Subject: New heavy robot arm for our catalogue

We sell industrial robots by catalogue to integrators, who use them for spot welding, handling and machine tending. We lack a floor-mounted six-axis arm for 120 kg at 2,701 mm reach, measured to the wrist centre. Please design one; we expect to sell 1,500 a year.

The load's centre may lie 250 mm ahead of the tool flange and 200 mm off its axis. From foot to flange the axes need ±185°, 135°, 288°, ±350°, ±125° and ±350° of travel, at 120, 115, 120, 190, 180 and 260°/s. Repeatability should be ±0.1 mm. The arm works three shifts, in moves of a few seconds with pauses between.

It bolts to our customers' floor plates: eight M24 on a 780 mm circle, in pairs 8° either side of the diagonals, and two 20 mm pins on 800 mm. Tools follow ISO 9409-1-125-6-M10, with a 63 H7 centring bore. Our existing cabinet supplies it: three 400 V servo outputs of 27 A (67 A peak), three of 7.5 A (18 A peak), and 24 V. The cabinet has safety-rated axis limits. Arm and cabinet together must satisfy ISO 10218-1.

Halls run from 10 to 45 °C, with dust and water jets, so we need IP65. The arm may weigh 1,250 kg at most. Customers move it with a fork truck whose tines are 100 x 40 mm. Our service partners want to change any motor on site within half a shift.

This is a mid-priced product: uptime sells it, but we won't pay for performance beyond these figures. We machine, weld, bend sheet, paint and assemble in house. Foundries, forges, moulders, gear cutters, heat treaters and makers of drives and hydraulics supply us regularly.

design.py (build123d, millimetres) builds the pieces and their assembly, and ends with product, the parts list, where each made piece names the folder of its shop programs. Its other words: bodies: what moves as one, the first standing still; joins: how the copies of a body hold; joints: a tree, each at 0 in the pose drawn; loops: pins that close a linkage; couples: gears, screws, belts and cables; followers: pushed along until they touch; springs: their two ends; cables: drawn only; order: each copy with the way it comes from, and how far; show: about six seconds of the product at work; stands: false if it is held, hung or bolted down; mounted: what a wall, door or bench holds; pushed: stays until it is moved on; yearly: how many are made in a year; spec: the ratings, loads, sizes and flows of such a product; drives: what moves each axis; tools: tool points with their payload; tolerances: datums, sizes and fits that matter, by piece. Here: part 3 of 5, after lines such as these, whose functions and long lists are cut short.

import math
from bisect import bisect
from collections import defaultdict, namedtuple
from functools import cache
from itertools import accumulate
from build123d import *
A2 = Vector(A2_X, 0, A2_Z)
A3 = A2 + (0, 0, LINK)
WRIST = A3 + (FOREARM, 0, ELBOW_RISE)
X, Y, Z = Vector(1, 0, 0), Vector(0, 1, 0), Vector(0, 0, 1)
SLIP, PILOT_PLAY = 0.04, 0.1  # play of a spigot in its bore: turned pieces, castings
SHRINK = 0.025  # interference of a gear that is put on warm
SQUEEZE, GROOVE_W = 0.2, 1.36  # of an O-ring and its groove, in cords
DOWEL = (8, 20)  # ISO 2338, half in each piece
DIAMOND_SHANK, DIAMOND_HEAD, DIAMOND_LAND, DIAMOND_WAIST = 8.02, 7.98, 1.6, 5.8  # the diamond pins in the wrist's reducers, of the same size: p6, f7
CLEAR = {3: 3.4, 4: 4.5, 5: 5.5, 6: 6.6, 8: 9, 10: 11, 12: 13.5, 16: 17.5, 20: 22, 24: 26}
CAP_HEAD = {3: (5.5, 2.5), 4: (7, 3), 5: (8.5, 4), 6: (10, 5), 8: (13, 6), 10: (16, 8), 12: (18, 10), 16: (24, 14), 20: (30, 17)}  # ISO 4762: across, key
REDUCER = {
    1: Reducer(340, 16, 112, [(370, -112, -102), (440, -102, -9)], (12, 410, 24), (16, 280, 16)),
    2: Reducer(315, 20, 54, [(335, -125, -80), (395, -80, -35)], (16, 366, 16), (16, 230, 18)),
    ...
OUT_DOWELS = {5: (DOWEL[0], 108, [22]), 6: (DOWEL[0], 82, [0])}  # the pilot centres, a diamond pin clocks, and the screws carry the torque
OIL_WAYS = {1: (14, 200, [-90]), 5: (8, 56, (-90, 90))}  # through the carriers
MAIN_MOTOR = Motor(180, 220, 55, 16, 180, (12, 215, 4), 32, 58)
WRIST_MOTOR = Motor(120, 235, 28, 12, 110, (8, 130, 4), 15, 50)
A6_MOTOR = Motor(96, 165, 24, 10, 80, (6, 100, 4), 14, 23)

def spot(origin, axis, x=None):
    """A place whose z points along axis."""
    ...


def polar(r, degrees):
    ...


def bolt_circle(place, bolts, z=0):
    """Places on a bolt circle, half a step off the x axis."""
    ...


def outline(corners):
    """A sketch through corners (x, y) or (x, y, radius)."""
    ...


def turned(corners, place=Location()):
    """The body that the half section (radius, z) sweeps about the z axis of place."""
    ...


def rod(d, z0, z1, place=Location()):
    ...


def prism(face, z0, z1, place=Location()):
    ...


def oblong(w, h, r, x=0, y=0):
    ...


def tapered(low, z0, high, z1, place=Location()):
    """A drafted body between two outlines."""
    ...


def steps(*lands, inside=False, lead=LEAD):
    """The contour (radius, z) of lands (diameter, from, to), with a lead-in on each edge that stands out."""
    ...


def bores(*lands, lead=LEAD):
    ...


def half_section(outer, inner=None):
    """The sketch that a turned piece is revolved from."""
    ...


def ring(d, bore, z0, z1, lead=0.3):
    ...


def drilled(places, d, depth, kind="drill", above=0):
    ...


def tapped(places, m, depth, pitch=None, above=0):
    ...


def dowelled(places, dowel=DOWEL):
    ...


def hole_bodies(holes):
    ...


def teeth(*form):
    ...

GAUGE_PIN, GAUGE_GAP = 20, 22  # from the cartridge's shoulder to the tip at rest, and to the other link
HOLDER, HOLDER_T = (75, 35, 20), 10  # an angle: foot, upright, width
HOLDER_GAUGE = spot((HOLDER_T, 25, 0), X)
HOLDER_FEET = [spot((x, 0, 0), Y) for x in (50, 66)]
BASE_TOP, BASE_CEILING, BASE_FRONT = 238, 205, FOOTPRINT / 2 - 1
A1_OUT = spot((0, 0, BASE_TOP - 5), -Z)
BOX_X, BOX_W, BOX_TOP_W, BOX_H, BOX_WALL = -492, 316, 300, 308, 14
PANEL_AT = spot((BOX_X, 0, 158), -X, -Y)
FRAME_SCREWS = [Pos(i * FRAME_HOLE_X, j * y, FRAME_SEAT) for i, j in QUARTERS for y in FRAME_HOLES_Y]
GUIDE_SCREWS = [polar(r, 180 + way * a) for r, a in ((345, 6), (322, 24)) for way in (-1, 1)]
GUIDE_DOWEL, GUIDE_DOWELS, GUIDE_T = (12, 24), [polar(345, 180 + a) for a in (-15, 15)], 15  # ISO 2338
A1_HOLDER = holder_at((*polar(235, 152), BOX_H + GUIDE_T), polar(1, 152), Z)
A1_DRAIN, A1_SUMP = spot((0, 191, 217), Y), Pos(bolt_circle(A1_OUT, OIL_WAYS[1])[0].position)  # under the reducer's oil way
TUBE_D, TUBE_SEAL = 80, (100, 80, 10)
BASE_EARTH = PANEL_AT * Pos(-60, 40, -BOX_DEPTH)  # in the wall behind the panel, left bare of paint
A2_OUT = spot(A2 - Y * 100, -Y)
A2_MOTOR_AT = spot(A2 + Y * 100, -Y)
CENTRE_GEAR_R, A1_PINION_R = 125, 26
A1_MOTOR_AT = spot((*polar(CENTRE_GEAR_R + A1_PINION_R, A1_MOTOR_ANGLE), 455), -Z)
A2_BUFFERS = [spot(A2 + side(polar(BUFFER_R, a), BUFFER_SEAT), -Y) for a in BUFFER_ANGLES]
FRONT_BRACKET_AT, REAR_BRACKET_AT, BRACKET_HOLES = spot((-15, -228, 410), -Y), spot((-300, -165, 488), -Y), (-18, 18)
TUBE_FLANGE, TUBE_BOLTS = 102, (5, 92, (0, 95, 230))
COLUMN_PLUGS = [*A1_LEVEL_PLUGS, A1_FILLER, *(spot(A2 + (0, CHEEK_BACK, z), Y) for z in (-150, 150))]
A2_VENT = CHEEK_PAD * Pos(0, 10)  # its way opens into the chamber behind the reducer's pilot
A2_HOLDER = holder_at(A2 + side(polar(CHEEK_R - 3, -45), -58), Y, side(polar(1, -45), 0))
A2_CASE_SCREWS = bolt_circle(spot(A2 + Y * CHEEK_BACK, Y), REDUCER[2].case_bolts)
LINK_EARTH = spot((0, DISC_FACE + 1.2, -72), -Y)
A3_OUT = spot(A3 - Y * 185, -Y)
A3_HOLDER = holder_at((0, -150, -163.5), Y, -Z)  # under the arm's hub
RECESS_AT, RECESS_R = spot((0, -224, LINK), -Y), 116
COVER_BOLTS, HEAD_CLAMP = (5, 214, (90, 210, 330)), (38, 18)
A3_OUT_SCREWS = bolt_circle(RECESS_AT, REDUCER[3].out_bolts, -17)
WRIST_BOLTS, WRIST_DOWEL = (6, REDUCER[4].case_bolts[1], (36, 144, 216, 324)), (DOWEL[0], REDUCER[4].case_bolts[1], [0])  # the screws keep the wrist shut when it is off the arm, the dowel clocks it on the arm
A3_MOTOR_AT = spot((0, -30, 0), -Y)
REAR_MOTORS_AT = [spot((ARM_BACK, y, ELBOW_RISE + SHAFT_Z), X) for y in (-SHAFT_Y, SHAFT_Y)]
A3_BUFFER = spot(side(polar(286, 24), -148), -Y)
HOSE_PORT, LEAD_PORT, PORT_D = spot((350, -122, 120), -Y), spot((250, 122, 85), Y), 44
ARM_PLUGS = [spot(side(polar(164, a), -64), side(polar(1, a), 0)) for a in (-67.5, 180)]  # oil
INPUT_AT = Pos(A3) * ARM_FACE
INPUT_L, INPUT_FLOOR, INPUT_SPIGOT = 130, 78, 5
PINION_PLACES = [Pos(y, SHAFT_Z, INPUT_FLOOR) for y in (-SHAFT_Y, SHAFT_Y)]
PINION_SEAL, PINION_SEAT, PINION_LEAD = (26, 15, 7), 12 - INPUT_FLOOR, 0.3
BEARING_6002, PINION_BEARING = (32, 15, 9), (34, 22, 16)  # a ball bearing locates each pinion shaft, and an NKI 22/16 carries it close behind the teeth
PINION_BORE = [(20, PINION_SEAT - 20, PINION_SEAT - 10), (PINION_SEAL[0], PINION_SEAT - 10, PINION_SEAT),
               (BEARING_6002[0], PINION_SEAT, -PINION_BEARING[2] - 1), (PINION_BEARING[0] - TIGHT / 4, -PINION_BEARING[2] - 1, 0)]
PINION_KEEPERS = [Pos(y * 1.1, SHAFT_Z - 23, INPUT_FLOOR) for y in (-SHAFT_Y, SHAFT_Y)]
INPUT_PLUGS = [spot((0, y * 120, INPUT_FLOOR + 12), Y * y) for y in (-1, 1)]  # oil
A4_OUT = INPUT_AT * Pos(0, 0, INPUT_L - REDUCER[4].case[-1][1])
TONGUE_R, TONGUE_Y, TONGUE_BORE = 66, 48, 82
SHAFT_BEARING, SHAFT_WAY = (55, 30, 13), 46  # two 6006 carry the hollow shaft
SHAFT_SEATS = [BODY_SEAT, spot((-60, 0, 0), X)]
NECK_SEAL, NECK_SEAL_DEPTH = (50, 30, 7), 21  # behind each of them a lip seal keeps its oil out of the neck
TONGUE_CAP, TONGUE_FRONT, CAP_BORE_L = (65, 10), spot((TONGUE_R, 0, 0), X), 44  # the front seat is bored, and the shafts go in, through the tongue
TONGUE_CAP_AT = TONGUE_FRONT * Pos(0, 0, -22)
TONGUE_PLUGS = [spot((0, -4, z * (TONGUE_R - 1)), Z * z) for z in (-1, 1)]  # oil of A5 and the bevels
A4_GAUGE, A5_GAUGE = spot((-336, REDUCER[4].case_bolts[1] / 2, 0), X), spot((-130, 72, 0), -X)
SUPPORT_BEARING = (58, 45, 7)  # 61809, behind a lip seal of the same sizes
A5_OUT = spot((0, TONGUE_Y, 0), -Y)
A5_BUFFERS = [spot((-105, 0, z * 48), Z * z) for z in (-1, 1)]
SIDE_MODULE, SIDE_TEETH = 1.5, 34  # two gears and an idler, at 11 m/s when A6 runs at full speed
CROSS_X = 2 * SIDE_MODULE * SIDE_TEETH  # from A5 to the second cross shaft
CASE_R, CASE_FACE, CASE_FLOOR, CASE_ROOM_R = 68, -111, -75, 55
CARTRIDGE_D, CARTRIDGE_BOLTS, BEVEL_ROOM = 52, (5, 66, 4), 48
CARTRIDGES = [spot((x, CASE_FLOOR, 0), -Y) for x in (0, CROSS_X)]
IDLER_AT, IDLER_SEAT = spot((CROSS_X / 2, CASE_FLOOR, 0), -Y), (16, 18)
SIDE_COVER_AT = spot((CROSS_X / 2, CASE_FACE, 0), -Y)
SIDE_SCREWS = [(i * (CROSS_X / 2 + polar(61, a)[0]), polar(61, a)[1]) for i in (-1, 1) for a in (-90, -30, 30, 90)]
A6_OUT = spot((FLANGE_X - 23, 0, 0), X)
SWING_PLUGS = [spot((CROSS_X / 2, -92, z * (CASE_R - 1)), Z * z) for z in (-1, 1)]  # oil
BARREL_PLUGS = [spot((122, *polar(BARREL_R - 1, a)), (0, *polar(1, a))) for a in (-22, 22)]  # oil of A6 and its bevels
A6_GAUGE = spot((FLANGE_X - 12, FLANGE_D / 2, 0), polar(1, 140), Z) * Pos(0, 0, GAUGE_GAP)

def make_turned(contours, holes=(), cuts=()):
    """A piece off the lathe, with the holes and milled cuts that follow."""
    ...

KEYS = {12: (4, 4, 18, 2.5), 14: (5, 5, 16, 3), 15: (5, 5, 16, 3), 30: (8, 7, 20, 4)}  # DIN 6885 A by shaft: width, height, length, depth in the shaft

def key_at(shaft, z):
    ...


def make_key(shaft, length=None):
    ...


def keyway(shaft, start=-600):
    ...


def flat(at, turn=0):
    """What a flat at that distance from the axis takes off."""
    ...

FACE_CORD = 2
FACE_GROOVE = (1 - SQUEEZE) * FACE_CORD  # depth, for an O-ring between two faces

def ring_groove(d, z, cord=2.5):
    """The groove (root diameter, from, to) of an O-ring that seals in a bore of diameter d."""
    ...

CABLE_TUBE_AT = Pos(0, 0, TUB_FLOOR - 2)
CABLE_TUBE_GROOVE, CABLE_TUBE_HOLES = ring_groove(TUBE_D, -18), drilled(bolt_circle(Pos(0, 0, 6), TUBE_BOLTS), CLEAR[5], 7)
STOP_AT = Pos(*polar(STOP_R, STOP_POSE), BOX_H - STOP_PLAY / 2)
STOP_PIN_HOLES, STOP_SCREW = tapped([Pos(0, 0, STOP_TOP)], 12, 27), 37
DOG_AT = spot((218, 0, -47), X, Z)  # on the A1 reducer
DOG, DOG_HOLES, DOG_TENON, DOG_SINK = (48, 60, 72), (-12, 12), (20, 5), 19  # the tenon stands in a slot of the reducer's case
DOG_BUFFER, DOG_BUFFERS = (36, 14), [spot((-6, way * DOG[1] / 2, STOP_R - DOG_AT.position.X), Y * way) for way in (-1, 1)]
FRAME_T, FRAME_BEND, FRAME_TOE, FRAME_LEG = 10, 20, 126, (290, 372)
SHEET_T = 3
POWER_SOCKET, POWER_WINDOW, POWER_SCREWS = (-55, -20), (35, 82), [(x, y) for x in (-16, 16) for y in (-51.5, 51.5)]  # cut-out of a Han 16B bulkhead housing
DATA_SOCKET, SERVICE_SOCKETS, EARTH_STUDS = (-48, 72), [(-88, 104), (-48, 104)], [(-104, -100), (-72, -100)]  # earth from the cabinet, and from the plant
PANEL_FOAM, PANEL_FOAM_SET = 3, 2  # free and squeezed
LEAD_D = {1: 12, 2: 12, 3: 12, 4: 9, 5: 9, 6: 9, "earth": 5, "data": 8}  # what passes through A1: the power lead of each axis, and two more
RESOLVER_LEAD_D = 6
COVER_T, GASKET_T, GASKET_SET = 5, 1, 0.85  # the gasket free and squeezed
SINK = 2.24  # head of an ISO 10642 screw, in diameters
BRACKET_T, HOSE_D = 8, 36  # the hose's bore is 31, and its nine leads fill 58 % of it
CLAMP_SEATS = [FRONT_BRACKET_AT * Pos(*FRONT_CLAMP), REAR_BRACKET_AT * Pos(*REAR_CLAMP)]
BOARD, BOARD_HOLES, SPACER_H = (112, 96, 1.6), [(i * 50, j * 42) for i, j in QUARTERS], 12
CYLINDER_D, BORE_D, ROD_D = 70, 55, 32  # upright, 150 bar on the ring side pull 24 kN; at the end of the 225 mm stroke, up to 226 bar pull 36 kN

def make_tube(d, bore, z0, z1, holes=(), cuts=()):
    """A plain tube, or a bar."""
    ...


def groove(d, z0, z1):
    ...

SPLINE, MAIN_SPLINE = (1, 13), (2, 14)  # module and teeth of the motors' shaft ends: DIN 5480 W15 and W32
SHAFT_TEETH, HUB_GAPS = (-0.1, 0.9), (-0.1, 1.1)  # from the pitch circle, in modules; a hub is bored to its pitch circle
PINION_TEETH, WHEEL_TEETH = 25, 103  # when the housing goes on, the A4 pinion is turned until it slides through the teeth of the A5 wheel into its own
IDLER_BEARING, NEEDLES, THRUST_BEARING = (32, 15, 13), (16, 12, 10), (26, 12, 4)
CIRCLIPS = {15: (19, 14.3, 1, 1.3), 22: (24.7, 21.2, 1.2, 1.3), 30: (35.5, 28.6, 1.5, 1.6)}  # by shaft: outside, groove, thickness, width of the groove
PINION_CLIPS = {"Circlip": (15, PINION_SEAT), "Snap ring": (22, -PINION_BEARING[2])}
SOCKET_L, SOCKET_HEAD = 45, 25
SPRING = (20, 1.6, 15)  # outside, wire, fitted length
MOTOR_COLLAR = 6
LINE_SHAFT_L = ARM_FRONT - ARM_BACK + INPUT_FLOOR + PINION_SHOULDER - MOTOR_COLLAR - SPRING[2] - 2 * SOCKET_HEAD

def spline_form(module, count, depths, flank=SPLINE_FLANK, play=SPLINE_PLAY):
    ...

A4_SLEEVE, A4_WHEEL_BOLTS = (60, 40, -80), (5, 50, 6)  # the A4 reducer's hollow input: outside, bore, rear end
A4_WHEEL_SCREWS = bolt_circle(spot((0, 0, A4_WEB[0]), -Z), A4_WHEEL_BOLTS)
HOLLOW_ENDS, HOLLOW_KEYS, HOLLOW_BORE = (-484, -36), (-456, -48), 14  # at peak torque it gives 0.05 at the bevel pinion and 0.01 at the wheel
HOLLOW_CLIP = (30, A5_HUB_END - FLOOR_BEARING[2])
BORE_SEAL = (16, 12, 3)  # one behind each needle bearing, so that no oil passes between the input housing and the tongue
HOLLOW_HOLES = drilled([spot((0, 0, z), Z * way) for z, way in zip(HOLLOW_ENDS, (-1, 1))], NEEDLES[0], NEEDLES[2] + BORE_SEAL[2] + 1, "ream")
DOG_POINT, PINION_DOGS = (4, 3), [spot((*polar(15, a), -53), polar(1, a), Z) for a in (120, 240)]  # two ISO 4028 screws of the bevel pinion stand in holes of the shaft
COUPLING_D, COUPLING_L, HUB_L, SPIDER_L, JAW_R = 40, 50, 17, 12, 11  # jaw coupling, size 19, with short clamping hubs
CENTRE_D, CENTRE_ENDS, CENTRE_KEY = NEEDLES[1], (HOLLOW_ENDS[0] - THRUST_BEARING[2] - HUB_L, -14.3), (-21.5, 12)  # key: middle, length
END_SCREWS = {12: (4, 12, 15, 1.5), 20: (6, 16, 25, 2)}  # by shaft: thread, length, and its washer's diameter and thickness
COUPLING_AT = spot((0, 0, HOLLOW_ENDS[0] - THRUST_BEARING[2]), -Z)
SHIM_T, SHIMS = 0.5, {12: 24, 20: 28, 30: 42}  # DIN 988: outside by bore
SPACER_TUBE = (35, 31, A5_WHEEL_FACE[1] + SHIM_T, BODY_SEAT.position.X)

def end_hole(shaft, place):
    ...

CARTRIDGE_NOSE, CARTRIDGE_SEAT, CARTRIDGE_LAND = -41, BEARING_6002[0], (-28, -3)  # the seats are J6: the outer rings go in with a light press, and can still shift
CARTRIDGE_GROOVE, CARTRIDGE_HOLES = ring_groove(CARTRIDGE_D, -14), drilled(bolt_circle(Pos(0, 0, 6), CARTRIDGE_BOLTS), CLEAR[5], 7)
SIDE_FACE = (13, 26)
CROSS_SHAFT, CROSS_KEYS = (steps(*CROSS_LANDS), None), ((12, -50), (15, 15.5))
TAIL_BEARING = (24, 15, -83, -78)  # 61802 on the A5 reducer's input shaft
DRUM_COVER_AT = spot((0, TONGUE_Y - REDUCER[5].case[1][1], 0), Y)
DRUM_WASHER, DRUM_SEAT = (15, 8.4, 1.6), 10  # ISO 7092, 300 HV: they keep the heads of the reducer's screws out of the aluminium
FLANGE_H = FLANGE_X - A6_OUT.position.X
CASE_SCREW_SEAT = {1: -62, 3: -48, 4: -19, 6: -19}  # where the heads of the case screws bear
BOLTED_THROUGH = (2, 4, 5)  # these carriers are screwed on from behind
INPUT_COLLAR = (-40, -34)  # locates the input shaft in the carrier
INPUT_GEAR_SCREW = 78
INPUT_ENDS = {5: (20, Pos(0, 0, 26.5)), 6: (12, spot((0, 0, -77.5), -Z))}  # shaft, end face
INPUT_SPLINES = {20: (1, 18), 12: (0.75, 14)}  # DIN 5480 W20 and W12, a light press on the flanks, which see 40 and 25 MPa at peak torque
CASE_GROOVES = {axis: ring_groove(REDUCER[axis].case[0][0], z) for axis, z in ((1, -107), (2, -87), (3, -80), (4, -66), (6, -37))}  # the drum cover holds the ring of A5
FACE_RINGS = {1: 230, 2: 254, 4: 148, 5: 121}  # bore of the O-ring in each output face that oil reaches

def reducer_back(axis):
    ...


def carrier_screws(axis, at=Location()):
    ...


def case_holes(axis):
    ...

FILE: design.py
def carrier_holes(axis):
    m, holes = REDUCER[axis].out_bolts[0], []
    if axis in OUT_DOWELS:
        holes += dowelled(bolt_circle(Location(), OUT_DOWELS[axis]))
    if axis in OIL_WAYS:
        holes += drilled(bolt_circle(Location(), OIL_WAYS[axis]), OIL_WAYS[axis][0], 130, above=5)
    if axis in BOLTED_THROUGH:
        return [*holes, *drilled(carrier_screws(axis), CLEAR[m], 130), *drilled([p * Pos(0, 0, m + 1) for p in carrier_screws(axis)], CAP_HEAD[m][0] + 1, m + 1, "flat")]
    return holes + tapped(bolt_circle(Location(), REDUCER[axis].out_bolts), m, 2.25 * m)


def main_bearing_seats(axis):
    """Where the two main bearings and the lip seal begin."""
    r = REDUCER[axis]
    return reducer_back(axis) + 1, r.case[-1][2] - 7 - r.ring, r.case[-1][2] - 6


def make_reducer_case(axis):
    r, (back, front, _) = REDUCER[axis], main_bearing_seats(axis)
    room = bores((r.d, back - 1, back + r.ring), (r.d - 2 * r.ring + 1, back + r.ring, front), (r.d, front, r.case[-1][2]))
    slot = prism(outline([c[:2] for c in oblong(2 * DOG[0] + 20, DOG_TENON[0], 0)]), -DOG_TENON[1] - 0.5, 1, DOG_AT)
    cuts = [flat(DOG_AT.position.X), slot] * (axis == 1) + ([groove(*CASE_GROOVES[axis])] if axis in CASE_GROOVES else [])
    return make_turned((steps(*[(d - PILOT_PLAY, z0, z1) for d, z0, z1 in r.case]), room), case_holes(axis), cuts)


def make_reducer_carrier(axis):
    r = REDUCER[axis]
    lands = [(r.d - 2 * r.ring, reducer_back(axis), r.case[-1][2] + 1), (r.d - PILOT_PLAY, r.case[-1][2] + 1, 0)] + [(TONGUE_BORE - SLIP, 0, 4)] * (axis == 5)
    cuts = [rod(r.bore, -200, 10 if axis in (1, 4, 5) else -24), rod(r.bore + 7, INPUT_COLLAR[0] - 0.05, INPUT_COLLAR[1] + 0.05)]
    if axis in FACE_RINGS:
        cuts.append(make_tube(FACE_RINGS[axis] + 2 * GROOVE_W * FACE_CORD, FACE_RINGS[axis], -FACE_GROOVE, 1))
    return make_turned((steps(*lands), None), carrier_holes(axis), cuts)


def make_main_bearing(axis):
    r = REDUCER[axis]
    return make_turned(ring(r.d, r.d - 2 * r.ring + 0.06, 0, r.ring))


def make_reducer_seal(axis):
    return make_lip_seal(REDUCER[axis].d, REDUCER[axis].d - 2 * REDUCER[axis].ring, 6)


def a4_input_holes():
    return tapped(bolt_circle(spot((0, 0, A4_SLEEVE[2]), -Z), A4_WHEEL_BOLTS), 5, 12)


def make_reducer_input(axis):
    d = REDUCER[axis].bore - 0.1
    shank = lambda z0, z1: [(d, z0, INPUT_COLLAR[0]), (d + 6, *INPUT_COLLAR), (d, INPUT_COLLAR[1], z1)]
    if axis == 1:
        return make_turned((steps((2 * CENTRE_GEAR_R, -135, -115), *shank(-115, -8)), bores((TUBE_D + 8, -135, -8))))
    if axis == 4:
        return make_turned((steps((A4_SLEEVE[0] - SLIP, A4_SLEEVE[2], -70), *shank(-70, -10)), bores((A4_SLEEVE[1], A4_SLEEVE[2], -10))), a4_input_holes())
    shaft, end = INPUT_ENDS[axis]
    lands, shoulder = ([(TAIL_BEARING[1] - 0.04, -83, -68), *shank(-68, 6)], 6) if axis == 5 else (shank(-55, -26), -55)
    with BuildPart() as input_shaft:
        revolve(half_section(steps(*lands)))
        add(prism(teeth(*spline_form(*INPUT_SPLINES[shaft], SHAFT_TEETH)), *sorted((shoulder, end.position.Z))))
        add(hole_bodies(end_hole(shaft, end)), mode=Mode.SUBTRACT)
    return input_shaft.part


def make_input_gear(length):
    # The pinion on a main motor's splined shaft, from the motor's flange, its teeth drawn as their pitch circle
    hub = prism(teeth(*spline_form(*MAIN_SPLINE, HUB_GAPS)), 0, MAIN_MOTOR.reach) + rod(MAIN_SPLINE[0] * MAIN_SPLINE[1], 0, MAIN_MOTOR.reach)
    return make_turned((steps((2 * A1_PINION_R, 14, length)), None), cuts=[hub, rod(CLEAR[8], 0, length), rod(14, INPUT_GEAR_SCREW, length)])


# Pitch radius, that of the mate, bore, and the shoulder from the apex. A shim, picked at assembly, sets each gear's distance.
BEVELS = {"A5 bevel pinion": (30, 36, 30, -SHAFT_SEATS[1].position.X), "A5 bevel wheel": (36, 30, 20, 42), "Centre bevel pinion": (17, 20.4, CENTRE_D, 29),
          "Centre bevel wheel": (20.4, 17, 12, 35), "A6 bevel pinion": (17, 20.4, 12, 35), "A6 bevel wheel": (20.4, 17, 12, 35)}
SPLINED = ("A5 bevel wheel", "A6 bevel wheel")  # the others are shrunk on over a key; the fit alone holds twice their peak torque
TOE = 0.7  # where the teeth begin, as a part of the cone
PINION_LOCKS = tapped([Rot(180, 0, 0) * at * Pos(0, 0, 5.2) for at in PINION_DOGS], 6, 6, above=1)
THRUST_SEAT = BEVELS["Centre bevel pinion"][3] + THRUST_BEARING[2]  # in the A5 bevel pinion, on a wall that the hollow shaft stands against


def make_bevel_gear(name):
    # One gear of a lapped spiral bevel set, its teeth drawn as their pitch cone about the origin
    r, mate_r, bore, shoulder = BEVELS[name]
    hub, toe, back = max(bore / 2 + 5, 0.68 * r) if bore > 14 else 12, TOE * mate_r, shoulder - SHIM_T
    if name in SPLINED:
        module, count = INPUT_SPLINES[bore]
        lands, holes, cut = [(module * count, toe, back)], (), prism(teeth(*spline_form(module, count, HUB_GAPS, play=0)), 0, shoulder)
    elif name == "A5 bevel pinion":
        wall = -HOLLOW_ENDS[1]
        lands, holes, cut = [(THRUST_BEARING[0] + 1, toe, THRUST_SEAT), (CENTRE_D + 1, THRUST_SEAT, wall), (bore - SHRINK, wall, back)], PINION_LOCKS, keyway(bore, wall)
    else:
        lands, holes, cut = [(bore - SHRINK, toe, back)], (), keyway(bore)
    cone = [(TOE * r - 0.2, toe), (r - 0.2, mate_r), (r - 2.5, mate_r + 3), (hub, mate_r + 3), (hub, back)]
    return make_turned((cone, [(d / 2, z) for d, *ends in lands for z in ends]), holes, [cut])


def make_end_washer(shaft):
    m, _, d, thickness = END_SCREWS[shaft]
    return make_tube(d, m + 0.3, 0, thickness)


def make_shim(bore):
    return make_tube(SHIMS[bore], bore + 0.1, -SHIM_T, 0)


def jaws(angles, z0, z1):
    """Eighths of the coupling's ring."""
    return [prism(outline([(0, 0), polar(COUPLING_D, a - 22.5), polar(COUPLING_D, a + 22.5)]), z0, z1) & make_tube(COUPLING_D, 2 * JAW_R, z0, z1) for a in angles]


CLAMP_SCREW, CLAMP_SLIT = spot((-14, 5, HUB_L / 2), Y), 1.5
CLAMP_THREAD = tapped([CLAMP_SCREW * Pos(0, 0, -5)], 6, 17)


def make_coupling_hub(bore, cuts=()):
    claws = jaws((45, 225), HUB_L, (COUPLING_L + SPIDER_L) / 2)
    holes = [*drilled([CLAMP_SCREW * Pos(0, 0, 15)], 10.5, 15, "flat"), *drilled([CLAMP_SCREW], CLEAR[6], 5, "flat"), *CLAMP_THREAD]
    with BuildPart() as hub:
        add(make_tube(COUPLING_D, bore, 0, HUB_L, holes, cuts))
        Box(COUPLING_D, CLAMP_SLIT, HUB_L, align=(Align.MAX, Align.CENTER, Align.MIN), mode=Mode.SUBTRACT)
        add(claws)
    return hub.part


def make_coupling_spider():
    ends = (COUPLING_L - SPIDER_L) / 2, (COUPLING_L + SPIDER_L) / 2
    legs = jaws(range(0, 360, 90), *ends)
    with BuildPart() as spider:
        add(make_tube(2 * JAW_R, 16, *ends))
        add(legs)
    return spider.part


# ---------------------------------------------------------------- bought: servo motors
SHAFT_END_HOLES = tapped([Pos(0, 0, MAIN_MOTOR.reach)], 8, 24)
MOTOR_GROOVES = {MAIN_MOTOR: ring_groove(MAIN_MOTOR.pilot, 2.7), WRIST_MOTOR: ring_groove(WRIST_MOTOR.pilot, 2.7), A6_MOTOR: ring_groove(A6_MOTOR.pilot, 1.8, 1.5)}


def motor_sockets(motor):
    return [spot((i * max(motor.square / 6.4, 15), 3 - motor.square / 2, 26 - motor.length), -Y, Z if motor is WRIST_MOTOR else -Z) for i in (-1, 1)]


def motor_journal(motor):
    """Outside, bore and width of the rotor's bearings."""
    return {MAIN_MOTOR: (80, 40, 18), WRIST_MOTOR: (52, 25, 15), A6_MOTOR: (42, 20, 12)}[motor]


def motor_bearings(motor):
    return -motor_journal(motor)[2] - 4, 4 - motor.length


def motor_holes(motor):
    return tapped(motor_sockets(motor), 20, 5, 1)


def make_motor_stator(motor):
    """Housing with flange, end shields and wound stack."""
    a, length, (race, shaft, width) = motor.square, motor.length, motor_journal(motor)
    with BuildPart() as stator:
        with BuildSketch():
            Rectangle(a, a)
            Circle(motor.bolts[1] / 2 + 1.3 * motor.bolts[0], mode=Mode.INTERSECT)
            with Locations(bolt_circle(Location(), motor.bolts)):
                Circle(CLEAR[motor.bolts[0]] / 2, mode=Mode.SUBTRACT)
        extrude(amount=-motor.flange)
        with BuildSketch() as section:
            Rectangle(a - 6, a - 6)
            Rectangle(across := motor.bolts[1] - CAP_HEAD[motor.bolts[0]][0] - 5, across, rotation=45, mode=Mode.INTERSECT)
        extrude(amount=-length)
        for z in (-motor.flange - 22, 46 - length):  # the seams of the end shields
            with BuildSketch(Plane.XY.offset(z)):
                add(section.sketch)
                add(offset(section.sketch, -0.8, mode=Mode.PRIVATE), mode=Mode.SUBTRACT)
            extrude(amount=1, mode=Mode.SUBTRACT)
        if motor is WRIST_MOTOR:
            add([rod(8, -length - 5, -length, Pos(*polar(55.5, q + way * 24))) for q in range(0, 360, 90) for way in (-1, 1)])  # heads of the tie screws
        revolve(half_section(steps((motor.pilot - SLIP, 0, 4 if motor is A6_MOTOR else MOTOR_COLLAR))))
        add(groove(*MOTOR_GROOVES[motor]), mode=Mode.SUBTRACT)
        lands = [(shaft + 1, -length, 4 - length), (race, 4 - length, 4 + width - length), (0.68 * a, 4 + width - length, -0.62 * length), (0.5 * a + 1, -0.62 * length, -width - 4), (race, -width - 4, -4), (shaft + 1, -4, 8)]
        revolve(half_section([(d / 2, z) for d, *ends in lands for z in ends]), mode=Mode.SUBTRACT)
        add(hole_bodies(motor_holes(motor)), mode=Mode.SUBTRACT)
    return stator.part


def make_motor_rotor(motor):
    _, shaft, width = motor_journal(motor)
    with BuildPart() as rotor:
        revolve(half_section(steps((shaft - 0.04, -motor.length - 16, -0.6 * motor.length), (0.5 * motor.square, -0.6 * motor.length, -width - 8), (shaft - 0.04, -width - 8, MOTOR_COLLAR))))
        if motor is A6_MOTOR:
            add([rod(motor.shaft, 0, motor.reach), key_at(motor.shaft, (MOTOR_COLLAR + motor.reach) / 2) * make_key(motor.shaft)])
        else:
            extrude(teeth(*spline_form(*(MAIN_SPLINE if motor is MAIN_MOTOR else SPLINE), SHAFT_TEETH)), amount=motor.reach, dir=Z)
        if motor is MAIN_MOTOR:
            add(hole_bodies(SHAFT_END_HOLES), mode=Mode.SUBTRACT)
    return rotor.part


def make_motor_bearing(motor):
    race, shaft, width = motor_journal(motor)
    return make_turned(ring(race, shaft, 0, width))


def make_motor_brake(motor):
    return make_turned(ring(0.68 * motor.square, motor_journal(motor)[1] + 1, 40 - motor.length, -0.64 * motor.length))

def make_resolver(motor):
    return make_turned(ring(motor_journal(motor)[1] + 24, motor_journal(motor)[1] + 0.6, -motor.length - 16, -motor.length))


def make_motor_cap(motor):
    r, z0, z1 = 0.42 * motor.square, -motor.length - motor.cap, -motor.length
    with BuildPart() as cap:
        revolve(Plane.XZ * outline([(0, z0), (r - 8, z0, 4), (r - 5, z1 - 6), (r, z1 - 6), (r, z1), (r - 8, z1), (r - 11, z0 + 3), (0, z0 + 3)]))
    return cap.part


PLUG_SIZES = {"Motor plug": (26, Vector(42, 0, 22)), "Main power plug": (40, Vector(58, 0, 28))}  # diameter, and where the lead enters


def make_motor_plug(name):
    d, mouth = PLUG_SIZES[name]
    with BuildPart() as plug:
        revolve(half_section(steps((20, -4, 0), (d - 2, 0, mouth.Z))))
        add(turned([(0, -d / 2 - 1), *steps((d, -d / 2 - 1, mouth.X - 26), (d + 3, mouth.X - 26, mouth.X - 12), (d - 4, mouth.X - 12, mouth.X), lead=1), (0, mouth.X)], spot((0, 0, mouth.Z), X)))
    return plug.part


# ---------------------------------------------------------------- bought: standard parts and fittings
def hexagon(key, z0, z1):
    return prism(outline([polar(key / math.sqrt(3), 60 * k) for k in range(6)]), z0, z1)


def make_screw(standard, m, length):
    across, key = CAP_HEAD[m]
    small = {4: 2.5, 5: 3, 6: 4, 8: 5, 10: 6}.get(m, key)
    head, socket = {"ISO4762": ([(m / 2, 0), (across / 2, 0), (across / 2, 0.9 * m), (0.44 * across, m)], (key, 0.45 * m, m)),
                    "ISO7380": ([(m / 2, 0), (0.875 * m, 0), (0.875 * m, 0.08 * m), (0.7 * m, 0.35 * m), (0.4 * m, 0.55 * m)], (small, 0.2 * m, m)),
                    "ISO10642": ([(m / 2, m * (1 - SINK) / 2), (m * SINK / 2, 0)], (small, -0.44 * m, 0)),
                    "ISO4026": ([(m / 2, 0)], (m / 2, -0.5 * m, 0))}[standard]
    return make_turned(([(m / 2 - 0.5, -length), (m / 2, 0.5 - length), *head], None), cuts=[hexagon(*socket)])


def make_dog_screw(m, length):
    d, point_l = DOG_POINT
    return make_turned((steps((d - 0.02, -length, point_l - length), (m, point_l - length, 0), lead=0.3), None), cuts=[hexagon(m / 2, -0.5 * m, 0)])


def make_dowel(d, length):
    return make_turned((steps((d, 0, length)), None))


def make_diamond_pin():
    """Its head bears only along y, so that its distance from the pilot, along x, may scatter."""
    d, length = DOWEL
    with BuildPart() as pin:
        revolve(half_section(steps((DIAMOND_SHANK, -length / 2, 0), (DIAMOND_HEAD, 0, length / 2))))
        with BuildSketch():
            add(outline([(DIAMOND_LAND / 2, -d / 2), (d, -d / 2), (d, d / 2), (DIAMOND_LAND / 2, d / 2), (DIAMOND_WAIST / 2, 0)]))
            mirror(about=Plane.YZ)
        extrude(amount=length, mode=Mode.SUBTRACT)
    return pin.part


def make_nut(m, key, height):
    with BuildPart() as nut:
        add(hexagon(key, 0, height))
        Hole(m / 2)
    return nut.part


TERMINAL_MOUTH, TERMINAL_T, SERRATED_T = (0, 20, 3.5), 1, 0.8


def make_ring_terminal(m):
    with BuildPart() as terminal:
        with BuildSketch():
            Circle(m)
            Rectangle(6, 14, align=(Align.CENTER, Align.MIN))
            Circle(m / 2 + 0.2, mode=Mode.SUBTRACT)
        extrude(amount=TERMINAL_T)
        add(rod(6, -10, 0, spot(TERMINAL_MOUTH, Y)))
    return terminal.part


def make_fitting(m, stud, lands, bore=0, key=None):
    """A fitting with a threaded stud below z = 0; key: (across flats, from, to) of its hexagon."""
    with BuildPart() as fitting:
        revolve(half_section(steps((m, -stud, 0), *lands), bores((bore, -stud, lands[-1][2])) if bore else None))
        if key:
            add(hexagon(*key))
        if key and bore:
            add(rod(bore, *key[1:]), mode=Mode.SUBTRACT)
    return fitting.part


def raceway(d, bore, width, play):
    # Where a bearing's rings meet. The rolling elements are drawn as a band on the inner ring
    land, track = (bore / 2 + part * (d - bore) + play for part in (0.27 if play else 0.16, 0.32))
    return [(land, 0), (land, width / 4 - play), (track, width / 4 - play), (track, 0.75 * width + play), (land, 0.75 * width + play), (land, width)]


def make_inner_ring(d, bore, width):
    return make_turned((raceway(d, bore, width, 0), bores((bore, 0, width), lead=0.2)))


def make_outer_ring(d, bore, width):
    return make_turned((steps((d, 0, width), lead=0.3), raceway(d, bore, width, 0.04)))


LIP = 0.75  # how far a seal is drawn into what it presses on


def make_lip_seal(d, shaft, width):
    """Its lip and open side, which face the oil, are at z = 0."""
    r0, r1 = shaft / 2, d / 2
    with BuildPart() as seal:
        revolve(Plane.XZ * outline([(r1, 0), (r1, width), (r0 + 1, width), (r0 - LIP, 2), (r0 - LIP, 1), (r0 + 1.5, 1), (r0 + 2.2, width - 2), (r1 - 1.5, width - 2), (r1 - 1.5, 0)]))
    return seal.part


def make_bore_seal():
    """Its lip, which faces the oil, is at z = 0."""
    r1, r0, width = BORE_SEAL[0] / 2, BORE_SEAL[1] / 2, BORE_SEAL[2]
    with BuildPart() as seal:
        revolve(Plane.XZ * outline([(r1, 0), (r1, width), (r0 + 0.4, width), (r0 - 0.3, 1), (r0 - 0.3, 0.5), (r0 + 0.6, 0.5), (r0 + 1, width - 1), (r1 - 0.7, width - 1), (r1 - 0.7, 0)]))
    return seal.part


def make_sealing_cap():
    d, width = TONGUE_CAP
    return make_turned((steps((d + 0.3, 0, width), lead=1), [(d / 2 - 2, 0), (d / 2 - 2, width - 2), (0, width - 2), (0, width)]))


def make_zeroing_cartridge():
    with BuildPart() as cartridge:
        revolve(half_section([(0.4, -GAUGE_PIN), (2, 2 - GAUGE_PIN), (2, -10), *steps((8, -10, 0), (13, 0, 14))]))
        add(hexagon(14, 0, 5))
    return cartridge.part


def make_o_ring(bore, cord):
    with BuildPart() as o_ring:
        Torus((bore + cord) / 2, cord / 2)
    return o_ring.part


def make_circlip(shaft):
    outside, root, thickness, _ = CIRCLIPS[shaft]
    return make_tube(outside, root, -thickness, 0, cuts=[Pos(0, -1.5, -2) * Solid.make_box(shaft, 3, 4)])


def make_oil_plug():
    return make_turned((steps((18, -10, 0)), None), cuts=[hexagon(8, -6, 0)])


def make_board_spacer():
    with BuildPart() as spacer:
        add([hexagon(5.5, 0, SPACER_H), rod(3, -6, 0)])
        add(rod(3, SPACER_H - 7, SPACER_H), mode=Mode.SUBTRACT)
    return spacer.part


CLAMP_H = 31


def make_hose_clamp():
    with BuildPart() as clamp:
        revolve(half_section(steps((8, -14, 0), (18, 0, 10))))
        add(spot((0, 0, CLAMP_H), X) * make_turned(ring(HOSE_D + 12, HOSE_D + 1, -10, 10, 2)))
    return clamp.part


PORT_LEADS = [(axis, lead) for axis in (5, 4, 3) for lead in ("power", "resolver")]
PORT_LANES = {name: polar(11.5, 60 * k) for k, name in enumerate(PORT_LEADS)}


def lead_d(axis, lead):
    return LEAD_D[axis] if lead == "power" else RESOLVER_LEAD_D


def make_port_seal(ways, oversize):
    """ways: (x, y) and diameter of what it grips."""
    return make_turned((steps((PORT_D + oversize, -10, 0), (PORT_D + 8, 0, 4)), None), cuts=[rod(d - 0.5, -11, 5, Pos(at)) for at, d in ways])


def make_accumulator():
    with BuildPart() as bottle:
        revolve(Plane.XZ * outline([(4, -12), (9, -12), (9, 0), (16, 0), (16, 16), (56, 26, 44), (56, 85), (57.2, 88), (56, 91), (56, 150, 44), (14, 160), (14, 174, 2), (9, 174), (9, 184, 3), (0, 184), (0, 155), (50, 146, 40), (50, 30, 40), (4, 20)]))
        add(hexagon(32, 2, 14) - rod(20, 0, 20))
    return bottle.part


def make_gauge():
    with BuildPart() as gauge:
        add(make_fitting(12, 12, [(12, 0, 16)], key=(17, 0, 8)))
        add(spot((0, 0, 32), Y) * make_turned((steps((42, -12, 12), lead=2), None)))
    return gauge.part


BELLOWS_ENDS = (496, 567)


def make_bellows():
    z0, z1 = BELLOWS_ENDS
    folds = [(28, z0), (28, z0 + 11), *[(r, z0 + 15 + 4.5 * k) for k, r in enumerate((37, 28, 36, 26, 31, 20, 23, 18, 23, 18, 22))], (ROD_D / 2, z1 - 10), (ROD_D / 2, z1)]
    return make_turned(([(r + 2, z) for r, z in folds], folds))


HOOD_L = 128


def make_power_connector():
    with BuildPart() as connector:
        with BuildSketch():
            RectangleRounded(44, 114, 4)
            with Locations(POWER_SCREWS):
                Circle(CLEAR[4] / 2, mode=Mode.SUBTRACT)
        extrude(amount=5)
        add([prism(outline(oblong(44, 94, 6)), 5, 28), tapered(oblong(43, 93, 6), 28, oblong(40, 78, 10), 100), prism(outline(oblong(54, 62, 3)), 18, 38)])
        add([hexagon(36, 100, 112), rod(32, 112, HOOD_L)])
        add([rod(8, -30, 30, spot((0, y, 24), X)) for y in (-26, 0, 26)])  # pivots of the latch
    return connector.part


# ---------------------------------------------------------------- where each copy sits, on which body, and in which order it goes in
PLACES, BODIES, JOINS = defaultdict(list), defaultdict(list), []


def fit(name, on, *places):
    """Sets copies of a piece on a body, and gives their names."""
    names = [f"{name}-{len(PLACES[name]) + k + 1}" for k in range(len(places))]
    PLACES[name] += places
    BODIES[on] += names
    return names


def placed(name, piece):
    return [place * piece for place in PLACES[name]]


def axis_of(place):
    return Plane(place).z_dir


def point(place, *xyz):
    return (place * Pos(*xyz)).position


def put(names, way=None, travel=60, into=None, how="press"):
    """A step of the order; into: the copy that these are joined to."""
    JOINS.extend([name, into, how] for name in names if into)
    return {"put": names, "from": tuple(way), "travel": travel} if way is not None else {"put": names}


def stretched(names):
    """A step for a ring that is opened to go on."""
    return {"put": names, "in_place": "opened"}


def group(name, steps, way, travel):
    return [{"group": name, "steps": steps}, put(["@" + name], way, travel)]


def screws(size, on, places, kind="Screw", travel=None):
    return put(fit(f"{kind} {size}", on, *places), axis_of(places[0]), travel or int(size.partition("x")[2]) + 25)


def fittings(name, on, places):
    return [put(fit(name, on, place), axis_of(place), 35) for place in places]


def bearing(name, place, shaft, housing, way, travel=60):
    """A ball or roller bearing: shaft and housing are (body, copy); a ring that slides on its seat names no copy."""
    inner, outer = fit(f"{name} inner", shaft[0], place), fit(f"{name} outer", housing[0], place)
    JOINS.extend([*race, seat, "press"] for race, seat in ((inner, shaft[1]), (outer, housing[1])) if seat)
    return put(inner + outer, way, travel)


def key(shaft, place, z, on, copy, length=None):
    at, (width, height, usual, _) = place * key_at(shaft, z), KEYS[shaft]
    return put(fit(f"Key {width}x{height}x{length or usual}", on, at), axis_of(at), 8, copy)


def dowels(on, places, copy, dowel=DOWEL):
    return put(fit("Dowel {}x{}".format(*dowel), on, *[p * Pos(0, 0, -dowel[1] / 2) for p in places]), axis_of(places[0]), 30, copy)


def diamond_pin(on, face, seat, copy):
    _, circle, (angle,) = seat
    return put(fit("Diamond pin 8x20", on, face * Rot(0, 0, angle) * Pos(circle / 2, 0)), axis_of(face), 30, copy)


def o_ring(seat, on, at):
    root, z0, z1 = seat
    return stretched(fit(f"O-ring {root:g}x{(z1 - z0) / GROOVE_W:g}", on, at * Pos(0, 0, (z0 + z1) / 2)))


def face_ring(bore, on, face):
    return put(fit(f"O-ring {bore}x{FACE_CORD}", on, face * Pos(0, 0, FACE_CORD / 2 - FACE_GROOVE)), axis_of(face), 40)


def shim(name, on, at, way=None, travel=40):
    _, _, bore, shoulder = BEVELS[name]
    return put(fit(f"Shim {bore}", on, at * Pos(0, 0, shoulder)), way or -axis_of(at), travel)


def bevel(name, on, at, shaft=None):
    """A bevel gear, which an end screw draws onto its shim: spiral teeth pull it toward the apex when the torque reverses. shaft: the copy that it is shrunk on."""
    (_, mate_r, bore, _), way = BEVELS[name], -axis_of(at)
    (m, length, _, thickness), toe = END_SCREWS[bore], at * Pos(0, 0, TOE * mate_r) * Rot(180, 0, 0)
    return [put(fit(name, on, at), way, 40, shaft), put(fit(f"End washer M{m}", on, toe), way, 20), screws(f"M{m}x{length}", on, [toe * Pos(0, 0, thickness)])]


def input_bevel(axis, apex):
    """The bevel wheel on a reducer's splined input shaft."""
    name, on = f"A{axis} bevel wheel", f"A{axis} input"
    return [shim(name, on, apex), *bevel(name, on, apex)]


def reducer(axis, at, case_on, carrier_on, way, travel, inputs=(), then=()):
    """A reducer with its O-rings; inputs: its other parts; then: more steps before it goes in."""
    back, front, seal = main_bearing_seats(axis)
    steps = [put([*fit(f"A{axis} reducer case", case_on, at), *fit(f"A{axis} reducer carrier", carrier_on, at), *fit(f"A{axis} main bearing", case_on, at * Pos(0, 0, back), at * Pos(0, 0, front)),
                  *fit(f"A{axis} output seal", case_on, at * Pos(0, 0, seal)), *inputs])]
    if axis in CASE_GROOVES:
        steps.append(o_ring(CASE_GROOVES[axis], case_on, at))
    if axis in FACE_RINGS:
        steps.append(face_ring(FACE_RINGS[axis], carrier_on, at))
    if axis in OUT_DOWELS:
        steps.append(diamond_pin(carrier_on, at, OUT_DOWELS[axis], f"A{axis} reducer carrier-1"))
    return group(f"A{axis} reducer", [*steps, *then], way, travel)


def buffer(at, on, housing):
    pin = fit("Buffer pin", on, at)
    return [put(pin, axis_of(at), 100, housing), put(fit("Buffer sleeve", on, at), axis_of(at), 60, *pin)]


def coupling_hub(bore, at, shaft):
    return [put(fit(f"Coupling hub {bore}", "A6 rotor", at), axis_of(at), 60, shaft, "clamp"), screws("M6x16", "A6 rotor", [at * CLAMP_SCREW])]


def gauge(on, holder):
    """A zeroing cartridge in its holder."""
    return [put(fit("Gauge holder", on, holder), Plane(holder).y_dir, 20), screws("M6x20", on, [holder * p * Pos(0, 0, HOLDER_T) for p in HOLDER_FEET], "Button screw"),
            *fittings("Zeroing cartridge", on, [holder * HOLDER_GAUGE])]


def case_screws(axis, at):
    return bolt_circle(at, REDUCER[axis].case_bolts, CASE_SCREW_SEAT[axis])


PLUGS = {}  # by axis and lead: the plug's name and place


def servo(axis, size, motor, at, on, phase=0):
    """A motor with its plugs, put in along its axis and screwed down."""
    unit = [copy for part in ("stator", "brake", "resolver", "cap") for copy in fit(f"{size} motor {part}", on, at)]
    unit += fit(f"{size} motor rotor", f"A{axis} rotor", at * Rot(0, 0, phase)) + fit(f"{size} motor bearing", on, *[at * Pos(0, 0, z) for z in motor_bearings(motor)])
    steps = [put(unit), o_ring(MOTOR_GROOVES[motor], on, at)]
    for lead, socket in zip(("power", "resolver"), motor_sockets(motor)[::1 if axis in (3, 6) else -1]):
        PLUGS[axis, lead] = "Main power plug" if lead == "power" and motor is MAIN_MOTOR else "Motor plug", at * socket
        steps += fittings(PLUGS[axis, lead][0], on, [at * socket])
    if motor is A6_MOTOR:
        steps += coupling_hub(motor.shaft, FOREARM_AXIS * COUPLING_AT * Pos(0, 0, COUPLING_L) * BEHIND, "A6 motor rotor-1")
    if motor is MAIN_MOTOR:
        steps += [put(fit(f"A{axis} input gear", f"A{axis} rotor", at), axis_of(at)), screws("M8x40", f"A{axis} rotor", [at * Pos(0, 0, INPUT_GEAR_SCREW)], travel=120)]
    size = {12: "M12x35" if axis == 3 else "M12x30", 8: "M8x30", 6: "M6x25"}[motor.bolts[0]]
    return [*group(f"A{axis} motor", steps, -axis_of(at), 340 if axis == 1 else 240), screws(size, on, bolt_circle(at * Rot(180, 0, 0), motor.bolts, motor.flange))]


HERE, ON_LINK, ON_ARM, ON_WRIST, FOREARM_AXIS = Location(), Pos(A2), Pos(A3), Pos(WRIST), spot(WRIST, X)
A1_MOTOR, A2_MOTOR, A3_MOTOR = A1_MOTOR_AT * Rot(0, 0, -90), A2_MOTOR_AT * Rot(0, 0, -90), ON_ARM * A3_MOTOR_AT
PANEL_BACK, BEHIND = PANEL_AT * Pos(0, 0, PANEL_FOAM_SET), Rot(180, 0, 0)
PANEL_FACE = PANEL_BACK * Pos(0, 0, SHEET_T)
BASE_BOND = [PANEL_BACK * Pos(*EARTH_STUDS[0]) * BEHIND * Rot(0, 0, 180), BASE_EARTH * Rot(0, 0, 90)]  # the ends of the lead that earths the casting


def base_and_column():
    return [
        put(fit("Base", "base", HERE)),
        put(fit("Cable tube seal", "base", A1_OUT), Z, 30, "Base-1"),
        *fittings("Oil plug", "base", [A1_DRAIN]),
        put(fit("Fork frame", "base", HERE, Rot(0, 0, 180)) + fit("Fork frame mirrored", "base", HERE, Rot(0, 0, 180)), Z, 300),
        screws("M12x25", "base", [p * Pos(0, 0, FRAME_T) for p in FRAME_SCREWS]),
        *group("trailing stop", [
            put(fit("Stop guide", "base", Pos(0, 0, BOX_H))),
            put(fit("Stop pin", "A1 stop", STOP_AT), -Z, 30),
            put(fit("Stop cap", "A1 stop", STOP_AT), Z, 30),
            screws("M12x40", "A1 stop", [STOP_AT * Pos(0, 0, STOP_SCREW)]),
        ], Z, 100),
        screws("M10x30", "base", [Pos(x, y, BOX_H + GUIDE_T) for x, y in GUIDE_SCREWS], "Button screw"),
        dowels("base", [Pos(x, y, BOX_H) for x, y in GUIDE_DOWELS], "Base-1", GUIDE_DOWEL),
        *gauge("base", A1_HOLDER),
        *group("column", [
            put(fit("Column", "column", HERE)),
            *reducer(1, A1_OUT, "column", "base", -Z, 150, fit("A1 centre gear", "A1 centre gear", A1_OUT)),
            screws("M12x60", "column", case_screws(1, A1_OUT)),
            put(fit("Stop dog", "column", A1_OUT * DOG_AT), X),
            screws("M12x80", "column", [A1_OUT * DOG_AT * Pos(x, 0, DOG[2] - DOG_SINK) for x in DOG_HOLES]),
            *fittings("Dog buffer", "column", [A1_OUT * DOG_AT * p for p in DOG_BUFFERS]),
        ], Z, 200),
        screws("M16x60", "base", bolt_circle(spot((0, 0, BASE_CEILING), -Z), REDUCER[1].out_bolts)),
        *group("cable tube", [put(fit("Cable tube", "column", CABLE_TUBE_AT)), o_ring(CABLE_TUBE_GROOVE, "column", CABLE_TUBE_AT)], Z, 560),
        screws("M5x16", "column", bolt_circle(CABLE_TUBE_AT, TUBE_BOLTS, 6)),
        *[step for at in A2_BUFFERS for step in buffer(at, "column", "Column-1")],
        put(fit("Front bracket", "column", FRONT_BRACKET_AT) + fit("Rear bracket", "column", REAR_BRACKET_AT), -Y),
        screws("M8x20", "column", [at * Pos(x, 0, BRACKET_T) for at in (FRONT_BRACKET_AT, REAR_BRACKET_AT) for x in BRACKET_HOLES]),
        *fittings("Hose clamp", "column", [at * Pos(0, 0, BRACKET_T) for at in CLAMP_SEATS]),
        put(fit("Lock nut M8", "column", *[at * BEHIND for at in CLAMP_SEATS]), Y, 12),
        *servo(1, "Main", MAIN_MOTOR, A1_MOTOR, "column"),
    ]


def link_arm():
    return [
        *group("link arm", [
            put(fit("Link arm", "link arm", ON_LINK)),
            put(fit("Ring terminal", "link arm", ON_LINK * LINK_EARTH), -Y, 20),
            screws("M6x12", "link arm", [ON_LINK * LINK_EARTH * Pos(0, 0, TERMINAL_T)], "Button screw"),
            *reducer(2, A2_OUT, "column", "link arm", Y, 80),
            screws("M16x130", "link arm", carrier_screws(2, A2_OUT)),
        ], -Y, 400),
        screws("M16x110", "column", A2_CASE_SCREWS),
        *fittings("Oil plug", "column", COLUMN_PLUGS),
        *fittings("Vent valve", "column", [A2_VENT]),
        *gauge("column", A2_HOLDER),
        *servo(2, "Main", MAIN_MOTOR, A2_MOTOR, "column"),
    ]


def arm():
    cover = ON_LINK * RECESS_AT * Pos(0, 0, COVER_T)
    return [
        *group("arm", [
            put(fit("Arm housing", "arm", ON_ARM)),
            *reducer(3, A3_OUT, "arm", "link arm", -Y, 120),
            screws("M12x55", "arm", case_screws(3, A3_OUT)),
            *buffer(ON_ARM * A3_BUFFER, "arm", "Arm housing-1"),
            *fittings("Oil plug", "arm", [ON_ARM * p for p in ARM_PLUGS]),
            *gauge("arm", ON_ARM * A3_HOLDER),
            *[put(fit(name, "arm", ON_ARM * port), axis_of(port), 30, "Arm housing-1") for name, port in (("Hose seal", HOSE_PORT), ("Lead seal", LEAD_PORT))],
        ], Y, 120),
        screws("M16x55", "link arm", [ON_LINK * p for p in A3_OUT_SCREWS]),
        put(fit("Head cover", "link arm", ON_LINK * RECESS_AT), -Y, 150),
        screws("M5x14", "link arm", bolt_circle(cover, COVER_BOLTS), "Countersunk screw"),
        *fittings("Hose clamp", "link arm", [cover * Pos(*HEAD_CLAMP) * Rot(0, 0, 80)]),
        *servo(3, "Main", MAIN_MOTOR, A3_MOTOR, "arm"),
    ]


def cross_shaft(k, gear):
    """A cartridge with its shaft, bearings and bevel gear, put into the side case."""
    at, on, shaft, cartridge = ON_WRIST * CARTRIDGES[k], f"cross shaft {k + 1}", f"Cross shaft-{k + 1}", f"Cartridge-{k + 1}"
    race = lambda z, way: bearing("Bearing 6002", at * Pos(0, 0, z), (on, shaft), ("swing housing", cartridge), way)
    return [*group(on, [
        put(fit("Cartridge", "swing housing", at)),
        o_ring(CARTRIDGE_GROOVE, "swing housing", at),
        race(CARTRIDGE_LAND[0] - BEARING_6002[2], Y),
        put(fit("Cross shaft", on, at), Y, 90),
        put(fit("Cross spacer", on, at), -Y),
        race(CARTRIDGE_LAND[1], -Y),
        shim(gear, on, at * Pos(0, 0, CASE_FLOOR)),
        *[key(d, at, z, on, shaft) for d, z in CROSS_KEYS],
        *bevel(gear, on, at * Pos(0, 0, CASE_FLOOR), shaft),
    ], -Y, 120), screws("M5x16", "swing housing", bolt_circle(at, CARTRIDGE_BOLTS, 6))]


def end_screw(on, at):
    return [put(fit("Washer", on, at * Pos(0, 0, SIDE_FACE[1])), -Y), screws("M5x12", on, [at * Pos(0, 0, SIDE_FACE[1] + 1.5)])]


def side_gear(k):
    at, on = ON_WRIST * CARTRIDGES[k], f"cross shaft {k + 1}"
    return [put(fit("Side gear", on, at), -Y), *end_screw(on, at)]


def idler():
    at = ON_WRIST * IDLER_AT
    return [put(fit("Idler pin", "swing housing", at), -Y, 80, "Swing housing-1"), *group("idler", [
        put(fit("Idler gear", "idler", at * Rot(0, 0, 180 / SIDE_TEETH))),
        bearing("Bearing 3002", at * Pos(0, 0, SIDE_FACE[0]), ("swing housing", "Idler pin-1"), ("idler", "Idler gear-1"), -Y),
    ], -Y, 60), *end_screw("swing housing", at)]


def pinion_phase(axis):
    x, y, _ = PINION_PLACES[axis - 4].position
    toward = math.degrees(math.atan2(y, x))
    return toward + 180 + (180 + toward * WHEEL_TEETH) / PINION_TEETH


def pinion(axis):
    at, on, shaft, keeper = INPUT_AT * PINION_PLACES[axis - 4], f"A{axis} rotor", f"A{axis} pinion shaft", INPUT_AT * PINION_KEEPERS[axis - 4]
    race = lambda name, z: bearing(name, at * Pos(0, 0, z), (on, shaft + "-1"), ("arm", "Input housing-1"), -X, 150)
    clip = lambda name: stretched(fit(name, on, at * Pos(0, 0, PINION_CLIPS[name][1])))
    return [
        put(fit("Pinion seal", "arm", at * Pos(0, 0, PINION_BORE[1][1] + PINION_SEAL[2]) * BEHIND), X, 140, "Input housing-1"),
        *group(shaft, [put(fit(shaft, on, at * Rot(0, 0, pinion_phase(axis)))), race("Bearing NKI22", -PINION_BEARING[2]), clip("Snap ring"),
                       put(fit("Bearing spacer", "arm", at), -X, 150), race("Bearing 6002", PINION_SEAT), clip("Circlip")], X, 200),
        {"put": fit("Washer", "arm", keeper), "path": [tuple(X), tuple(Z * -8), tuple(X * 100)]},
        screws("M5x12", "arm", [keeper * Pos(0, 0, 1.5)]),
    ]

def wrist():
    on, back, a5, a6 = FOREARM_AXIS, spot(WRIST, -X), ON_WRIST * A5_OUT, ON_WRIST * A6_OUT
    lid, drum, support = ON_WRIST * SIDE_COVER_AT, ON_WRIST * DRUM_COVER_AT, ON_WRIST * CARTRIDGES[0] * Pos(0, 0, CARTRIDGE_NOSE)
    race = lambda seat, travel: bearing("Bearing 6006", ON_WRIST * seat * Pos(0, 0, -SHAFT_BEARING[2]), ("hollow shaft", "Hollow shaft-1"), ("wrist body", "Wrist body-1"), axis_of(seat), travel)
    in_bore = lambda hole: on * hole.place * Pos(0, 0, BORE_SEAL[2] - hole.depth)
    return [*group("wrist", [
        put(fit("Wrist body", "wrist body", ON_WRIST)),
        *fittings("A5 buffer", "wrist body", [ON_WRIST * p for p in A5_BUFFERS]),
        *fittings("Zeroing cartridge", "wrist body", [ON_WRIST * p for p in (A4_GAUGE, A5_GAUGE)]),
        *fittings("Oil plug", "wrist body", [ON_WRIST * p for p in TONGUE_PLUGS]),
        *[put(fit("Neck seal", "wrist body", ON_WRIST * at * Pos(0, 0, NECK_SEAL[2] - NECK_SEAL_DEPTH) * BEHIND), axis_of(at), 160, "Wrist body-1") for at in SHAFT_SEATS],
        *group("hollow shaft", [
            put(fit("Hollow shaft", "hollow shaft", on)),
            *[put(fit("Bore seal", "hollow shaft", in_bore(hole) * BEHIND), axis_of(in_bore(hole)), 30, "Hollow shaft-1") for hole in HOLLOW_HOLES],
            *[put(fit("Needle bearing", "hollow shaft", in_bore(hole)), axis_of(in_bore(hole)), 30, "Hollow shaft-1") for hole in HOLLOW_HOLES],
            race(SHAFT_SEATS[1], 60),
            shim("A5 bevel pinion", "hollow shaft", back),
            key(30, on, HOLLOW_KEYS[1], "hollow shaft", "Hollow shaft-1"),
            put(fit("A5 bevel pinion", "hollow shaft", back), X, 50, "Hollow shaft-1"),
            *[screws("M6x8", "hollow shaft", [back * hole.place], "Dog screw") for hole in PINION_LOCKS],
        ], X, 600),
        race(SHAFT_SEATS[0], 200),
        *group("centre shaft", [
            put(fit("Centre shaft", "A6 rotor", on)),
            key(CENTRE_D, on, CENTRE_KEY[0], "A6 rotor", "Centre shaft-1", CENTRE_KEY[1]),
            *bevel("Centre bevel pinion", "A6 rotor", back, "Centre shaft-1"),
            shim("Centre bevel pinion", "A6 rotor", back, -X, 500),
            put(fit("Thrust bearing", "A6 rotor", on * Pos(0, 0, -THRUST_SEAT)), -X, 500),
        ], X, 600),
        *reducer(4, A4_OUT, "arm", "wrist body", -X, 200, fit("A4 reducer input", "A4 wheel", A4_OUT),
                 [diamond_pin("arm", A4_OUT * spot((0, 0, REDUCER[4].case[1][1]), -Z), WRIST_DOWEL, "A4 reducer case-1")]),
        screws("M10x80", "wrist body", carrier_screws(4, A4_OUT)),
        put(fit("A4 wheel", "A4 wheel", on), -X, 120),
        screws("M5x16", "A4 wheel", [on * p for p in A4_WHEEL_SCREWS]),
        put(fit("Spacer tube", "hollow shaft", on), -X, 200),
        put(fit("Shim 30", "hollow shaft", on * Pos(0, 0, SPACER_TUBE[2])), -X, 80),
        key(30, on, HOLLOW_KEYS[0], "hollow shaft", "Hollow shaft-1"),
        put(fit("A5 wheel", "hollow shaft", on), -X, 80, "Hollow shaft-1"),
        bearing("Bearing 61906", on * Pos(0, 0, HOLLOW_CLIP[1]), ("hollow shaft", "Hollow shaft-1"), ("arm", "Input housing-1"), -X),
        stretched(fit("Circlip 30", "hollow shaft", on * Pos(0, 0, HOLLOW_CLIP[1]))),
        put(fit("Thrust bearing", "A6 rotor", on * Pos(COUPLING_AT.position)), -X),
        *coupling_hub(CENTRE_D, on * COUPLING_AT, "Centre shaft-1"),
        put(fit("Coupling spider", "A6 rotor", on * COUPLING_AT), -X, 30, f"Coupling hub {CENTRE_D}-1"),
        put(fit("Bearing 61809 outer", "wrist body", support) + fit("Bearing 61809 inner", "swing housing", support), -Y),
        put(fit("Support seal", "wrist body", support * Pos(0, 0, SUPPORT_BEARING[2])), -Y, 30, "Wrist body-1"),
        put(fit("Sealing cap", "wrist body", ON_WRIST * TONGUE_CAP_AT), X, 40, "Wrist body-1"),
        put(fit("Swing housing", "swing housing", ON_WRIST), X, 200),
        *reducer(5, a5, "swing housing", "wrist body", Y, 120, fit("A5 reducer input", "A5 input", a5) + fit("A5 input bearing", "swing housing", a5), input_bevel(5, spot(WRIST, Y))),
        screws("M10x80", "wrist body", carrier_screws(5, a5)),
        put(fit("O-ring 161.5x3", "swing housing", drum * Pos(0, 0, 2)), Y),
        put(fit("Drum cover", "swing housing", drum), Y),
        put(fit("Washer M8", "swing housing", *bolt_circle(drum, REDUCER[5].case_bolts, DRUM_SEAT)), Y),
        screws("M8x50", "swing housing", bolt_circle(drum, REDUCER[5].case_bolts, DRUM_SEAT + DRUM_WASHER[2])),
        *reducer(6, a6, "swing housing", "flange", X, 120, fit("A6 reducer input", "A6 input", a6), input_bevel(6, spot(WRIST + X * CROSS_X, X))),
        screws("M6x25", "swing housing", case_screws(6, a6)),
        *cross_shaft(0, "Centre bevel wheel"), *cross_shaft(1, "A6 bevel pinion"), *side_gear(0), *side_gear(1), *idler(),
        put(fit("Side gasket", "swing housing", lid), -Y),
        put(fit("Side cover", "swing housing", lid * Pos(0, 0, GASKET_SET)), -Y),
        screws("M5x14", "swing housing", [lid * Pos(x, y, GASKET_SET + COVER_T) for x, y in SIDE_SCREWS], "Countersunk screw"),
        put(fit("Flange seal", "swing housing", a6 * Pos(0, 0, -7)), X, 30, "Swing housing-1"),
        put(fit("Tool flange", "flange", a6), X),
        screws("M8x30", "flange", bolt_circle(a6, REDUCER[6].out_bolts, FLANGE_H - 9)),
        *fittings("Oil plug", "swing housing", [ON_WRIST * p for p in SWING_PLUGS + BARREL_PLUGS]),
        *fittings("Zeroing cartridge", "swing housing", [ON_WRIST * A6_GAUGE]),
        *group("input housing", [put(fit("Input housing", "arm", INPUT_AT)), *pinion(4), *pinion(5), *fittings("Oil plug", "arm", [INPUT_AT * p for p in INPUT_PLUGS]),
                                 dowels("arm", bolt_circle(INPUT_AT * BEHIND, WRIST_DOWEL), "Input housing-1")], -X, 160),
        *[screws("M6x60", "arm", [place]) for place in bolt_circle(A4_OUT, WRIST_BOLTS, CASE_SCREW_SEAT[4])],
        *servo(6, "A6", A6_MOTOR, INPUT_AT * Pos(0, 0, -INPUT_SPIGOT), "arm"),
    ], X, 260), *[screws("M10x200", "arm", case_screws(4, A4_OUT)[k:k + 5], travel=215) for k in range(0, 20, 5)]]


def wrist_drive(axis):
    """A connecting shaft, its spring and its motor, from the back of the arm."""
    motor, on, phase = ON_ARM * REAR_MOTORS_AT[axis - 4], f"A{axis} rotor", pinion_phase(axis)
    rear, tube = motor * Rot(0, 0, phase) * Pos(0, 0, MOTOR_COLLAR + SPRING[2]), f"Connecting tube-{axis - 3}"
    return [*group(f"A{axis} connecting shaft", [
        put(fit("Connecting tube", on, rear * Pos(0, 0, SOCKET_HEAD))),
        put(fit("Spline socket", on, rear), -X, 40, tube),
        put(fit("Pinion socket", on, rear * Pos(0, 0, LINE_SHAFT_L + 2 * SOCKET_HEAD) * Rot(180, 0, 0)), X, 40, tube),
    ], -X, 860), put(fit("Shaft spring", on, motor * Pos(0, 0, MOTOR_COLLAR)), -X), *servo(axis, "Wrist", WRIST_MOTOR, motor, "arm", phase)]
